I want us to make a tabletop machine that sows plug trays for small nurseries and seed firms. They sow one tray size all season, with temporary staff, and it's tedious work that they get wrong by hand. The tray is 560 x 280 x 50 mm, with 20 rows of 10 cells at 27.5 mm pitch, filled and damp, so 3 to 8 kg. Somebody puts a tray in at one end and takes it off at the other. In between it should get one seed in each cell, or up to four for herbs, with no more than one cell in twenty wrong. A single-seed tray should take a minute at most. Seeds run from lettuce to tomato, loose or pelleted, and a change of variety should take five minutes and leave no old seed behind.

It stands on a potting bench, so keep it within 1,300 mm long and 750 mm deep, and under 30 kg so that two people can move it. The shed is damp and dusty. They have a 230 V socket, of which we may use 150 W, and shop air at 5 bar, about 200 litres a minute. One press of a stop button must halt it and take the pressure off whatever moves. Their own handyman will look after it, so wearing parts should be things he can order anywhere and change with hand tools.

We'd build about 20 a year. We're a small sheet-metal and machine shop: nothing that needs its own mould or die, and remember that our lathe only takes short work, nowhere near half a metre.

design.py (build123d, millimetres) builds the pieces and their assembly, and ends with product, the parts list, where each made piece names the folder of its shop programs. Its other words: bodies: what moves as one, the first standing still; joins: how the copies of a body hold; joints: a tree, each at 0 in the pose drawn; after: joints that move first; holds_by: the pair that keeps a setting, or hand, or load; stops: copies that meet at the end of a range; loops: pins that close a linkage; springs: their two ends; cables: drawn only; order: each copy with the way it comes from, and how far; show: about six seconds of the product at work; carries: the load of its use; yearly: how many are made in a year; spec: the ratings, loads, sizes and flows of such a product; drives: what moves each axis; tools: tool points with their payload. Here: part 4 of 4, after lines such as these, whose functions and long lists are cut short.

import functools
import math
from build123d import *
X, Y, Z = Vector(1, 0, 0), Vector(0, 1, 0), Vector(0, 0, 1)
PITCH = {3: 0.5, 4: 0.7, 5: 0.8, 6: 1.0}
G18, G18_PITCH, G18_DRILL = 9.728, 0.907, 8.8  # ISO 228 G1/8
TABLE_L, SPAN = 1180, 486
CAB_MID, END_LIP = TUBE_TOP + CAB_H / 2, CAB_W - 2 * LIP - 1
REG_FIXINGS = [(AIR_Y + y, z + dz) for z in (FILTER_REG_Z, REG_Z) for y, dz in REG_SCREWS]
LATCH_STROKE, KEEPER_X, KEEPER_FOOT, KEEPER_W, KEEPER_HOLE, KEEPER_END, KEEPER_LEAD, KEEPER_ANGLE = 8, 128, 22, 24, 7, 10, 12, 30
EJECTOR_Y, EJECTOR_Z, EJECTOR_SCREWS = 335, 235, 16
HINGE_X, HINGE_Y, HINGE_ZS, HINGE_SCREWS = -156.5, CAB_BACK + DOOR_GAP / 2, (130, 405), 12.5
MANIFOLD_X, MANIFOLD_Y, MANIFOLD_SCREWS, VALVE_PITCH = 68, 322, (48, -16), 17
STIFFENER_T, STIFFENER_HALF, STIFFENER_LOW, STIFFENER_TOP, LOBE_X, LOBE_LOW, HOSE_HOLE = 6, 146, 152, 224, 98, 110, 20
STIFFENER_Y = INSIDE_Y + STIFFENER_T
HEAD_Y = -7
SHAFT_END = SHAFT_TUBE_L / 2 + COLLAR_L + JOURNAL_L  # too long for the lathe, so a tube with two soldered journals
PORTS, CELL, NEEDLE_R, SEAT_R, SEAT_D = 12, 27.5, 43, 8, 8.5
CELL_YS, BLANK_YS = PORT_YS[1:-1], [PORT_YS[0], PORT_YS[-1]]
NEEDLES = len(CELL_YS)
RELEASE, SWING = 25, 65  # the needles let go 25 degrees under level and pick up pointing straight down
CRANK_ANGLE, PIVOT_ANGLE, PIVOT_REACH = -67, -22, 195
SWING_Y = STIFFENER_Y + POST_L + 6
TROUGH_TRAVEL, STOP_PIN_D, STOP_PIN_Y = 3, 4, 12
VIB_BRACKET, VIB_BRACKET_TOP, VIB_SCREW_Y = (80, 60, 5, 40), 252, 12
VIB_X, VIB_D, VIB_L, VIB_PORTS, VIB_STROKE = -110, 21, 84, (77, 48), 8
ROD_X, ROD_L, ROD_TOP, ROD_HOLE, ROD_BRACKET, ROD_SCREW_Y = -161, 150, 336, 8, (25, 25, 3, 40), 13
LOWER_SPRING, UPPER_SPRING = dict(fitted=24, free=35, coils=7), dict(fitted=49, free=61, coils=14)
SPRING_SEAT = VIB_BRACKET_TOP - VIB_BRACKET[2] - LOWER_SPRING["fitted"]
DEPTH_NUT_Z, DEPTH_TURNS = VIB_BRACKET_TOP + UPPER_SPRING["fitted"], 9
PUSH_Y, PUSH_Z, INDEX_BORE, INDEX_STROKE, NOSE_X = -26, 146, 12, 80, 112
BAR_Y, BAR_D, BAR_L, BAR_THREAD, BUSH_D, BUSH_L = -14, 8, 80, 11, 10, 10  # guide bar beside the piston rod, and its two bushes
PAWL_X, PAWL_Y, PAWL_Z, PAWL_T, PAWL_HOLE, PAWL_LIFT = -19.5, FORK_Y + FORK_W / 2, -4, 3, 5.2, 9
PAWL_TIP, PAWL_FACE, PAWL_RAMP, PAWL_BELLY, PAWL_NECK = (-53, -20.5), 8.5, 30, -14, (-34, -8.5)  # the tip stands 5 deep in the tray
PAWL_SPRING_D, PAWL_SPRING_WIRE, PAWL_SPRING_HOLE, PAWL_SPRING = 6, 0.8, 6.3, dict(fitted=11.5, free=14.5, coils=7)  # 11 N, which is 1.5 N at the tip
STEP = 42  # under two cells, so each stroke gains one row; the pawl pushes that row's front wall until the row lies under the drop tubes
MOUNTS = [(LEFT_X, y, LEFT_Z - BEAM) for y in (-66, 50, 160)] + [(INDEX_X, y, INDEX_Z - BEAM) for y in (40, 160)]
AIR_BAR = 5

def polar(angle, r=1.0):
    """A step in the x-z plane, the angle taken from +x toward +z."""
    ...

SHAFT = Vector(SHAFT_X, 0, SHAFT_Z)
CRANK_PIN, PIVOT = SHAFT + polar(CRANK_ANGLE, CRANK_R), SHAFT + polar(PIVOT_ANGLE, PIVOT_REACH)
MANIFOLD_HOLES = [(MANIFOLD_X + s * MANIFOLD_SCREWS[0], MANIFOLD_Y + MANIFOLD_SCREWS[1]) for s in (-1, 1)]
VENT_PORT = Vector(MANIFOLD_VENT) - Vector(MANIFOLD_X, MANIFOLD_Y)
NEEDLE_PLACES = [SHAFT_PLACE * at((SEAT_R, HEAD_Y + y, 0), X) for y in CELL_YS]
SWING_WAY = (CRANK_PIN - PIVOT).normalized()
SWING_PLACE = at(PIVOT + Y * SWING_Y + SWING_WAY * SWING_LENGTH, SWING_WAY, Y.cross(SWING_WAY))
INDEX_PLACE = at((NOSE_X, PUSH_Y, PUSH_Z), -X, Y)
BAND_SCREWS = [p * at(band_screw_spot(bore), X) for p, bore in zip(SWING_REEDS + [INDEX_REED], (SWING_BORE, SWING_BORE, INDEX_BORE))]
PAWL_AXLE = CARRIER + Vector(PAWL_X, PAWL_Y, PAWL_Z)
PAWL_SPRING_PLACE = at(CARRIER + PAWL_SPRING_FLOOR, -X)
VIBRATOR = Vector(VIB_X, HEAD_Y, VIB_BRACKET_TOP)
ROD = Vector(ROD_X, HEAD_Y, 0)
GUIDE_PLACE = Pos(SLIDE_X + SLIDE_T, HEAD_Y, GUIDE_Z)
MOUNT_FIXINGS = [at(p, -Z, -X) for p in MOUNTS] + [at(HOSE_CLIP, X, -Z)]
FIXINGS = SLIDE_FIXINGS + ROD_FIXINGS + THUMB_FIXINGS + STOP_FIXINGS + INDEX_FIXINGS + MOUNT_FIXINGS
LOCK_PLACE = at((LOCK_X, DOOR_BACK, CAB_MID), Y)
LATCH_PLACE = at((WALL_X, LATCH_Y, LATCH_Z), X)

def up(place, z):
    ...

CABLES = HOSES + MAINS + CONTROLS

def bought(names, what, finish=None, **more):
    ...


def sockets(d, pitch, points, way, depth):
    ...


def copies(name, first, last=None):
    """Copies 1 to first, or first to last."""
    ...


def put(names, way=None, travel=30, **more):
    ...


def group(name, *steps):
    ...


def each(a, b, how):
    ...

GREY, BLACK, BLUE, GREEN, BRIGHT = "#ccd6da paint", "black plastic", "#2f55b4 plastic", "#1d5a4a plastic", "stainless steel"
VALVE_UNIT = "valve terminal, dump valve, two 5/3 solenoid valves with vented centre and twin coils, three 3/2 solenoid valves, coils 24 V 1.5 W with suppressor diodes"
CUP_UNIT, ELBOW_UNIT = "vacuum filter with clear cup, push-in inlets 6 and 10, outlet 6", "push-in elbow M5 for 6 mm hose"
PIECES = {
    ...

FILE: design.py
    **bought("Collector cup", CUP_UNIT, "clear", material="PC", grams=8),
    **bought("Ejector", "venturi vacuum ejector, 1.0 nozzle, 35 l/min, with piped exhaust", "aluminium", material="aluminium", grams=80,
             threads=sockets(4, 0.7, [(0, 0, s * EJECTOR_SCREWS) for s in (-1, 1)], -X, 8)),
    **bought("Valve manifold", VALVE_UNIT, "aluminium", material="aluminium", grams=240,
             threads=sockets(4, 0.7, [(x - MANIFOLD_X, y - MANIFOLD_Y, 0) for x, y in MANIFOLD_HOLES], Z, 9) + sockets(G18, G18_PITCH, [VENT_PORT], Z, 8)),
    **bought("Dump valve, Three-way valve, Five-way valve", VALVE_UNIT, "light grey paint", material="aluminium", grams=45), **bought("Valve coil", VALVE_UNIT, BLACK, material="PA6 V0", grams=28),
    **bought("Twin coil", VALVE_UNIT, BLACK, material="PA6 V0", grams=40),
}

NEEDLE_PARTS = copies("Needle holder", NEEDLES) + copies("Needle hub", NEEDLES) + copies("Cannula", NEEDLES)
RAIL_UNITS = copies("Earth terminal", 2) + ["Breaker-1", "Power supply-1", "Stop relay-1", "Controller-1"] + copies("Terminal", 4)
VALVES = ["Valve manifold-1", "Dump valve-1"] + copies("Three-way valve", 3) + copies("Five-way valve", 2) + copies("Valve coil", 4) + copies("Twin coil", 2)
SLOT_NUTS = copies("Slot nut", len(FIXINGS))
NEEDLE_WAY = polar(-RELEASE)
CLAMP_WAY, PORT_WAY, BAND_WAYS = polar(CRANK_ANGLE - 90), Y.cross(SWING_WAY), [p.z_axis.direction for p in BAND_SCREWS]

ORDER = [
    # Welded frame, feet and deck
    put("Near tube-1"), put(copies("Cross tube", 2), Z), put("Far tube-1", Y), put(copies("Cabinet arm", 2), Y), put("Tie tube-1", Z), put(copies("Deck rest", 2), Z),
    put(copies("Sleeve", 14), Z), put(copies("Sleeve", 15, 19), -Z), put(copies("Sleeve", 20, 21), -Y),
    *[put([f"Foot-{k}", f"Foot stud-{k}"], -Z, 40) for k in (1, 2, 3, 4, 5)], put(copies("Foot washer", 4), Z), put(copies("Foot nut", 4), Z),
    group("deck", put("Deck-1"), put(copies("Lane guide", 2), Z), put(copies("Lane washer", 4), -Z), put(copies("Lane screw", 4), -Z),
          group("tray sensor", put("Sensor bracket-1"), put("Tray sensor-1", Y, 60), put("Sensor nut-1", -Y), put("Sensor nut-2", Y, 50)), put("@tray sensor", Z, 50),
          put("Sensor bolt-1", Z), put("Sensor washer-1", -Z), put("Sensor bolt nut-1", -Z)),
    put(copies("Deck spacer", 10), Z), put("@deck", Z), put("Tray guide-1, Edge strip-1", Z, 40),
    put(copies("Wide washer", 10), Z), put(copies("Deck bolt", 10), Z, 60), put(copies("Frame washer", 10), -Z, 15), put(copies("Frame nut", 10), -Z, 15),
    # Welded cabinet
    group("cabinet", put("Cabinet shell-1"), put("Cabinet floor-1", -Z), put("Cabinet roof-1", Z), put(copies("Clinch nut", 4), X, 15), put("Earth stud-1", -Z)),
    put("@cabinet", Z, 60), put(copies("Cabinet screw", 4), path=[Z * 55, Y * 130]), put(copies("Frame washer", 11, 14), -Z, 15), put(copies("Frame nut", 11, 14), -Z, 15),
    put("Foot washer-5", Z), put("Foot nut-5", Z), put(copies("Grommet", 6) + copies("Blind grommet", 2), -Y, 10), put("Grommet-7", -X, 10),
    put("Top bracket-1", Z), put("Top bolt-1", -Z), put("Top nut-1", path=[Z * 15, X * -40]),
    group("stiffener", put("Stiffener-1"), put("Pivot post-1", Y), put("Post screw-1", -Y)),
    put("@stiffener", turn={"at": [-STIFFENER_HALF, STIFFENER_Y, 0], "axis": Z, "angle": 27}, path=[X * 15, Y * 140]),
    # Bridge
    put("Bearing housing-2, Bearing insert-2", -Y), put(copies("Bearing bolt", 3, 4) + ["Face bolt-1"], -Y), put("Key nut-2", -Y), put("Far key screw-1", Y),
    put(copies("Tall beam", 2) + ["Middle beam-1"], -Y, 40), *[put([f"Beam screw-{k}"], path=[Y * 30, X * s * 20, Y * 120]) for k, s in ((6, 1), (7, 1), (8, -1), (9, -1))], put("Beam screw-10", Y, 130),
    *[put(name, -Y, SPAN) for _, name in sorted(zip([-p.position.Y for p in FIXINGS], SLOT_NUTS))],
    put(copies("Tie mount", len(MOUNTS)), -Z, 15), put(copies("Mount screw", len(MOUNTS)), -Z, 15), put(f"Tie mount-{len(MOUNT_FIXINGS)}", X), put(f"Mount screw-{len(MOUNT_FIXINGS)}", X),
    # Trough
    group("guide", put("Slide plate-1"), put("Guide rail-1, Guide carriage-1", X), put(copies("Rail screw", 2), -X), put(copies("Stop pin", 2), X)),
    put("@guide", X, 30), put(copies("Slide plate washer", 4), X), put(copies("Slide plate screw", 4), X), put("Back plate-1", X), put(copies("Carriage screw", 4), X),
    group("trough", put("Trough-1"), put("Trough end-1", -Y), put("Trough end-2", Y)), put("@trough", Z, 80), put(copies("Steady pad", 2), Z), put(copies("Pad washer", 2), X), put(copies("Pad screw", 2), X),
    group("rod", put("Rod bracket-1"), put("Threaded rod-1", Z), put("Rod nut-1", -Z), put("Rod nut-2", Z, ROD_L), put("Rod nut-3", Z, ROD_L), put("Rod nut-4", Z, ROD_L)),
    put("@rod", -X), put(copies("Angle screw", 2), -X), put("Spring washer-1", Z, ROD_L), put("Lower spring-1", Z, ROD_L),
    group("vibrator", put("Vibrator bracket-1"), put("Vibrator body-1, Vibrator piston-1", Z), put("Vibrator screw-1", -Z), put("Guard tube-1", Z, 60),
          put("Elbow-1, Elbow ring-1", -Y), put("Elbow-2, Elbow ring-2", -Y)),
    put("@vibrator", Z, ROD_L), put(copies("Bracket washer", 2), X), put(copies("Bracket screw", 2), X), put("Upper spring-1", Z, 100), put("Depth nut-1", Z, 50),
    # Indexer
    group("stroke stop", put("Stroke screw-1"), put("Stroke nut-1", -X), put("Stop bracket-1", -X), put("Stroke nut-2", -X)), put("@stroke stop", -Z), put(copies("Angle screw", 3, 4), -Z, 15),
    group("indexer", put("Nose block-1"), put("Index cylinder-1, Index piston rod-1, Index reed switch-1", X, 50), put("Band screw-3", BAND_WAYS[2], 10), put("Rod lock nut-2", -X),
          group("pawl", put("Pawl carrier-1"), put("Guide bush-1", X), put("Guide bush-2", -X), put("Pawl pin-1", Y), put("Pawl spring-1", -X), put("Pawl-1", -X), put("Pawl screw-1", Y)),
          put("@pawl", -X), put("Guide bar-1", -X, BAR_L + 20),
          put("Throttle-3, Throttle ring-3", Y), put("Throttle-4, Throttle ring-4", Y), put("Index bracket-1", Z), put(copies("Nose block screw", 2), Z)),
    put("@indexer", path=[X * -2, Z * -40]), put(copies("Index washer", 2), -X), put(copies("Index bolt", 2), -X),
    # Needle shaft, side plate and funnels
    group("shaft", put("Needle tube-1"), put("Journal-1", -Y), put("Journal-2", Y), put(copies("Blanking screw", 2) + copies("Needle holder", NEEDLES), NEEDLE_WAY),
          *[put([f"Needle hub-{k}", f"Cannula-{k}"], NEEDLE_WAY) for k in range(1, NEEDLES + 1)], put("Shaft plug-1", -Y)),
    put("@shaft", path=[Y * -70, Z * 60]), put("Side plate-1", -Y, 60), put(copies("Plate washer", 2), -Y), put(copies("Plate bolt", 2), -Y, 50),
    put(copies("Plate washer", 3, 4), Y), put(copies("Plate nut", 2), Y), put(copies("Beam screw", 5), -Y), put("Key nut-1", Y), put("Near key screw-1", -Y),
    put("Bearing housing-1, Bearing insert-1", -Y, 60), put(copies("Bearing bolt", 2), -Y), put(copies("Bearing nut", 2), Y, 15), put(copies("Insert screw", 2), Z),
    group("funnels", put("Funnel block-1"), put(copies("Drop tube", NEEDLES), -Z), put("Drop angle-1", X), put(copies("Funnel screw", 2), X)),
    put("@funnels", path=[Z * 11, X * 10, Z * 60]), put(copies("Thumb screw", 2), Z),
    # Swing drive
    *[step for k in (1, 2) for step in (group(f"stop {k}", put(f"Eccentric stop-{k}"), put(f"Stop buffer-{k}", -Y)), put(f"@stop {k}", Y))], put(copies("Stop screw", 2), Y),
    group("crank", put("Crank-1"), put("Clamp screw-1", CLAMP_WAY)), put("@crank", Y, 40), put("Crank set screw-1", CLAMP_WAY, 12), put("Shaft elbow-1", Y),
    group("swing cylinder", put(["Swing cylinder-1", "Swing piston rod-1"] + copies("Swing reed switch", 2)), put("Rod lock nut-1", SWING_WAY), put("Rod eye-1", SWING_WAY),
          put(copies("Band screw", 2), BAND_WAYS[0], 10), put("Throttle-1, Throttle ring-1", PORT_WAY), put("Throttle-2, Throttle ring-2", PORT_WAY)),
    put("@swing cylinder", Y, 120), put("Crank pin-1, Pivot pin-1", Y), put(VALVES, path=[Z * 16, Y * 90]), put(copies("Manifold screw", 2), -Z),
    put("Blow-off throttle-1", Z, 12), put("Vent connector-1", path=[Z * 60, X * -14, Y * 60]), put(copies("Silencer", 2), -Z, 15),
    # Panel and rail
    put("Power bezel-1, Power button-1", -Y), put("Button bezel-1, Start button-1", -Y), put("Button bezel-2, Stop button-1", -Y), put(copies("Contact block", 2) + ["Stop contact block-1"], Y),
    put(copies("Selector switch", 2) + copies("Toggle switch", 2) + ["Vibrator throttle-1"], Y, 40), put(copies("Panel nut", 5), -Y, 40), put(copies("Selector knob", 2), -Y),
    put(copies("Knob screw", 2), X, 12),
    put("DIN rail-1", Y), put(copies("DIN rail screw", 2), -Y), put(copies("DIN rail nut", 2), Y),
    # Air supply and leads
    put("Filter regulator-1, Filter regulator knob-1, Filter bowl-1", -X), put("Supply elbow-1", path=[X * 40, Y * 80]), put("Vacuum regulator-1, Vacuum regulator knob-1", -X), put("Regulator elbow-1", X),
    put(copies("Regulator screw", len(REG_FIXINGS)), X, 40), put(RAIL_UNITS, Y, 140),
    put("Air nipple-1, Regulator elbow-2", -X), put("Gauge-1, Gauge dial-1", -Y), put("Gauge-2, Gauge dial-2", -Y),
    put("Collector head-1, Collector cup-1", -X, 20), put(copies("Collector screw", 2), path=[X * 22, Y * 120]), put("Ejector-1", -X), put(copies("Ejector screw", 2), X),
    put("Mains gland-1", -X), put("Mains gland nut-1", path=[X * 20, Z * 15, Y * 60]), put("Earth washer-1", Z), put("Ring terminal-1", Z), put("Earth nut-1", Z), put("Mains plug-1", Z),
    group("wand", put("Wand tap-1"), put("Wand-1", X)), put("@wand", X, 600),
    # Door
    put("Latch body-1, Latch pin-1", X, 40), put("Panel nut-6", -X), put("Door gasket-1", Y),
    group("door", put("Door-1"), put("Keeper-1", -Y), put(copies("Clinch nut", 5, 8), X, 15), put("Earth stud-2", Y), put("Earth washer-2", -Y), put("Ring terminal-2", -Y), put("Earth nut-2", -Y),
          put("Lock housing-1, Lock insert-1", Y, 40), put("Lock nut-1", -Y), put("Lock cam-1", -Y), put("Cam screw-1", -Y)),
    put("@door", path=[X * -12, Y * 100]),
    put("Hinge wall leaf-1, Hinge door leaf-1", -X), put("Hinge wall leaf-2, Hinge door leaf-2", -X), put(copies("Hinge screw", 8), -X),
]


def air_force(bore):
    return round(AIR_BAR / 10 * math.pi * bore**2 / 4)


product = {
    "name": "Needle seeder for plug trays",
    "yearly": 20,
    "pieces": PIECES,
    "bodies": {
        "frame": ["Near tube-1"],
        "shaft": ["Needle tube-1", "Shaft plug-1", "Shaft elbow-1", "Crank-1", "Clamp screw-1", "Crank set screw-1", "Crank pin-1"] + NEEDLE_PARTS
        + copies("Journal", 2) + copies("Blanking screw", 2) + copies("Bearing insert", 2) + copies("Insert screw", 2),
        "swing barrel": ["Swing cylinder-1"] + copies("Swing reed switch", 2) + copies("Band screw", 2) + copies("Throttle", 2) + copies("Throttle ring", 2),
        "swing rod": ["Swing piston rod-1", "Rod lock nut-1", "Rod eye-1"],
        "pusher": ["Index piston rod-1", "Rod lock nut-2", "Pawl carrier-1", "Pawl screw-1", "Pawl pin-1"] + copies("Guide bush", 2),
        "pawl": ["Pawl-1"],
        "trough": ["Guide carriage-1", "Back plate-1", "Trough-1", "Vibrator bracket-1", "Vibrator body-1", "Vibrator screw-1", "Guard tube-1"] + copies("Carriage screw", 4)
        + [c for name in ("Trough end", "Steady pad", "Pad washer", "Pad screw", "Bracket washer", "Bracket screw", "Elbow", "Elbow ring") for c in copies(name, 2)],
        "vibrator piston": ["Vibrator piston-1"],
        "depth nut": ["Depth nut-1"],
        "latch": ["Latch pin-1"],
        "door": ["Door-1", "Keeper-1", "Earth stud-2", "Earth washer-2", "Ring terminal-2", "Earth nut-2", "Lock housing-1", "Lock nut-1"]
        + copies("Hinge door leaf", 2) + copies("Clinch nut", 5, 8) + copies("Hinge screw", 5, 8),
        "lock": ["Lock insert-1", "Lock cam-1", "Cam screw-1"],
    },
    # Frame, cabinet and trough are TIG welded, the keeper is spot welded, and the journals are soft soldered into their tube.
    "joins": [
        *each(copies("Cross tube", 2), "Near tube-1", "weld"), *each(copies("Cross tube", 2) + copies("Cabinet arm", 2), "Far tube-1", "weld"),
        *each(copies("Deck rest", 2), copies("Cross tube", 2), "weld"),
        *each(copies("Cabinet arm", 2), "Tie tube-1", "weld"), *each(["Cabinet floor-1", "Cabinet roof-1"], "Cabinet shell-1", "weld"), ["Keeper-1", "Door-1", "weld"],
        *each(copies("Trough end", 2), "Trough-1", "weld"), *each(copies("Journal", 2), "Needle tube-1", "solder"), ["Door gasket-1", "Cabinet shell-1", "glue"],
        *each(copies("Clinch nut", 4), "Cabinet shell-1", "press"), *each(copies("Clinch nut", 5, 8) + ["Earth stud-2"], "Door-1", "press"), ["Earth stud-1", "Cabinet floor-1", "press"],
        *each(copies("Drop tube", NEEDLES), "Funnel block-1", "press"), *each(copies("Stop pin", 2), "Slide plate-1", "press"), ["Pawl pin-1", "Pawl carrier-1", "press"],
        *each(copies("Stop buffer", 2), copies("Eccentric stop", 2), "press"), *each(copies("Guide bush", 2), "Pawl carrier-1", "press"), ["Guard tube-1", "Vibrator body-1", "glue"],
        ["Crank-1", "Journal-2", "clamp"], *each(copies("Swing reed switch", 2), "Swing cylinder-1", "clamp"), ["Index reed switch-1", "Index cylinder-1", "clamp"], *each(RAIL_UNITS, "DIN rail-1", "snap"),
        # A stem or tube is pushed into a push-in socket, whose collet grips it all round
        ["Blow-off throttle-1", "Three-way valve-3", "press"], ["Wand-1", "Wand tap-1", "press"],
        # A needle is pushed onto its Luer cone and twisted off by hand
        *each(copies("Needle hub", NEEDLES), copies("Needle holder", NEEDLES), "press"),
        # A regulator's knob is part of it, turns to set it and is pushed down to lock
        *[[f"{unit} knob-1", f"{unit}-1", "press"] for unit in ("Filter regulator", "Vacuum regulator")],
        # From here on the glue is thread sealant, or thread lock that a key undoes, on what shakes, is knocked or bears a swinging piece
        *each(copies("Blanking screw", 2), "Needle tube-1", "glue"),
        *each(copies("Slide plate screw", 4) + copies("Angle screw", 2), SLOT_NUTS[:6], "glue"), *each(copies("Rail screw", 2), "Guide rail-1", "glue"),
        *each(copies("Carriage screw", 4), "Guide carriage-1", "glue"), *each(copies("Bracket screw", 2), "Back plate-1", "glue"), ["Vibrator screw-1", "Vibrator body-1", "glue"],
        *each(["Post screw-1", "Pivot pin-1"], "Pivot post-1", "glue"), ["Crank pin-1", "Crank-1", "glue"], *each(copies("Stop screw", 2), "Stiffener-1", "glue"),
        ["Pawl screw-1", "Pawl carrier-1", "glue"], *each(["Index cylinder-1", "Guide bar-1"], "Nose block-1", "glue"),
    ],
    "joints": [
        {"name": "needle shaft", "type": "hinge", "on": "frame", "moves": "shaft", "at": SHAFT, "axis": Y, "range": [0, SWING]},
        {"name": "swing pivot", "type": "hinge", "on": "frame", "moves": "swing barrel", "at": PIVOT + Y * SWING_Y, "axis": Y},
        {"name": "swing stroke", "type": "slide", "on": "swing barrel", "moves": "swing rod", "at": SWING_PLACE.position, "axis": SWING_WAY},
        {"name": "indexer", "type": "slide", "on": "frame", "moves": "pusher", "at": INDEX_PLACE.position, "axis": -X, "range": [0, STEP]},
        {"name": "pawl", "type": "hinge", "on": "pusher", "moves": "pawl", "at": PAWL_AXLE, "axis": Y, "range": [0, PAWL_LIFT]},
        {"name": "trough", "type": "slide", "on": "frame", "moves": "trough", "at": GUIDE_PLACE.position + X * 7, "axis": Z, "range": [-TROUGH_TRAVEL, TROUGH_TRAVEL]},
        {"name": "vibrator", "type": "slide", "on": "trough", "moves": "vibrator piston", "at": VIBRATOR + Z * VIB_L, "axis": Z, "range": [-VIB_STROKE, VIB_STROKE]},
        # The nut has no stop of its own: nine turns either way bring the trough onto a stop pin
        {"name": "depth nut", "type": "screw", "on": "frame", "moves": "depth nut", "at": ROD + Z * DEPTH_NUT_Z, "axis": Z, "pitch": PITCH[6],
         "range": [-360 * DEPTH_TURNS, 360 * DEPTH_TURNS], "holds_by": ["Upper spring-1", "Depth nut-1"]},
        # The latch's own spring, which is inside it, keeps its pin in
        {"name": "latch", "type": "slide", "on": "frame", "moves": "latch", "at": LATCH_PLACE.position, "axis": X, "range": [0, LATCH_STROKE], "holds_by": ["Latch body-1", "Latch pin-1"]},
        # The hinges have no stop: the range is what the slack of the door's earth wire is cut for
        {"name": "door", "type": "hinge", "on": "frame", "moves": "door", "at": [HINGE_X, HINGE_Y, CAB_MID], "axis": Z, "range": [0, 120], "after": {"latch": LATCH_STROKE, "lock": 90}, "holds_by": "hand"},
        # The lock's stops and its wave spring are inside it
        {"name": "lock", "type": "hinge", "on": "door", "moves": "lock", "at": LOCK_PLACE.position, "axis": Y, "range": [0, 90], "holds_by": ["Lock housing-1", "Lock insert-1"]},
    ],
    "loops": [{"between": ["swing rod", "shaft"], "at": CRANK_PIN + Y * SWING_Y, "axis": Y}],
    "stops": [
        {"joint": "needle shaft", "at": 0, "between": ["Crank-1", "Stop buffer-1"]}, {"joint": "needle shaft", "at": SWING, "between": ["Crank-1", "Stop buffer-2"]},
        {"joint": "indexer", "at": STEP, "between": ["Pawl carrier-1", "Stroke screw-1"]},
        {"joint": "pawl", "at": 0, "between": ["Pawl-1", "Pawl pin-1"]}, {"joint": "pawl", "at": PAWL_LIFT, "between": ["Pawl-1", "Pawl pin-1"]},
        {"joint": "trough", "at": -TROUGH_TRAVEL, "between": ["Guide carriage-1", "Stop pin-1"]}, {"joint": "trough", "at": TROUGH_TRAVEL, "between": ["Guide carriage-1", "Stop pin-2"]},
    ],
    "springs": [
        {"copy": "Lower spring-1", "from": ["frame", ROD + Z * SPRING_SEAT], "to": ["trough", ROD + Z * (SPRING_SEAT + LOWER_SPRING["fitted"])]},
        {"copy": "Upper spring-1", "from": ["trough", ROD + Z * VIB_BRACKET_TOP], "to": ["depth nut", ROD + Z * DEPTH_NUT_Z]},
        {"copy": "Pawl spring-1", "from": ["pusher", PAWL_SPRING_PLACE.position], "to": ["pawl", up(PAWL_SPRING_PLACE, PAWL_SPRING["fitted"]).position]},
    ],
    # At 5 bar. The swing's torque is that of the pulling piston at the crank's worst angle, its peak that of the pushing piston at the best, each less a tenth for the seals.
    # The indexer's seals take 7 N. Exhaust throttles hold its return to 200 mm/s and its push to 120, so that a tray slides on by about 2, which the stroke screw takes out.
    "drives": [
        {"joint": "needle shaft", "by": ["Swing cylinder-1", "Swing piston rod-1"], "rated": 2.6, "peak": 3.8, "speed": 150},
        {"joint": "indexer", "by": ["Index cylinder-1", "Index piston rod-1"], "rated": air_force(INDEX_BORE) - 7, "peak": air_force(INDEX_BORE), "speed": 200},
        {"joint": "vibrator", "by": ["Vibrator body-1", "Vibrator piston-1"], "rated": 20, "peak": air_force(8), "speed": 1500},
    ],
    "tools": [{"on": "Cannula-4", "at": SHAFT + NEEDLE_WAY * NEEDLE_R + Y * (HEAD_Y + CELL_YS[3]), "payload_kg": 0.001}],
    "carries": [{"on": ["Deck-1"], "newtons": 80}],
    # A cable with several cores ends at the first of its terminals
    # 230 V, fused at 2 A: plug, lead, breaker; live and neutral go on through the two poles of the power button to the power supply. The door opens only with a key.
    # Earth: lead, rail terminals, a stud in the floor and one in the door, each on bare metal with a serrated washer and a lock nut; the frame is bolted to the floor.
    # 24 V, 1.5 A, from the power supply: controller (0.17 A) and stop relay. To the controller's inputs go the start button, the relay's signal contact, the selectors
    #   (dwell; 1 to 4 sowings a cell), the toggles (vibrator test; steady vacuum) and, by their terminals, the tray sensor and the three reed switches.
    # 24 V through the stop relay: the controller's eight outputs, with a two-core cable to each single valve coil and a three-core one to each twin (0.06 A a coil).
    #   The stop button opens the relay; all coils drop, the dump valve vents the manifold, the 5/3 valves vent both sides of their cylinders,
    #   and the controller keeps its count of rows.
    #   The relay is open at power-up too. One press of the start button resets it, by the button's second pole, and the next press starts or resumes.
    # Air, 5 bar, 200 l/min: nipple, filter regulator, dump valve, manifold. The 5/3 valves work the swing and index cylinders; the 3/2 valves feed the
    #   vibrator through the panel throttle, the ejector through the second regulator, and the blow-off, which joins at the shaft, ahead of the filter,
    #   through a throttle that is set to puff the seed off at about 1 m/s. Manifold and ejector exhaust through the floor. Vacuum: needles, shaft, collector, ejector.
    # To change the seed, switch on the steady vacuum, open the wand's tap and draw the trough empty into the collector's cup.
    # A tray is pushed in until the pawl drops behind its front wall. A row is sown only if the index reed switch has closed, the pawl is back and the tray covers the sensor.
    #   The stroke after the last row clears the sensor, and the machine stops; it stops as well if the sensor is still covered after 20 rows.
    "cables": CABLES,
    "order": ORDER,
    "show": [
        step for _ in range(2) for step in (
            {"move": {"needle shaft": SWING, "vibrator": VIB_STROKE, "trough": -0.5}, "seconds": 0.6},
            *[{"move": {"vibrator": s * VIB_STROKE, "trough": -s * 0.5}, "seconds": 0.1} for s in (-1, 1, -1, 1)],
            {"move": {"needle shaft": 0, "vibrator": 0, "trough": 0}, "seconds": 0.7},
            {"move": {"indexer": STEP}, "seconds": 0.6}, {"move": {"indexer": STEP - CELL, "pawl": 6}, "seconds": 0.35}, {"move": {"indexer": 0, "pawl": 0}, "seconds": 0.35})],
    "spec": {
        "size": [TABLE_L, 660, 550], "grams": 25200, "volts": 230, "watts": 150,
        "loads": [{"on": "Pawl-1", "newtons": air_force(INDEX_BORE), "way": X, "at": PAWL_AXLE + Vector(PAWL_TIP[0], 0, PAWL_TIP[1] + 3)}],
        # The blow-off; the vacuum takes the same way backward
        "flows": [{"of": "air", "bar": 0.5, "in": SHAFT + Y * SHAFT_END, "out": (NEEDLE_PLACES[0] * Pos(0, 0, 11)).position, "bore": 1.8}]},
}
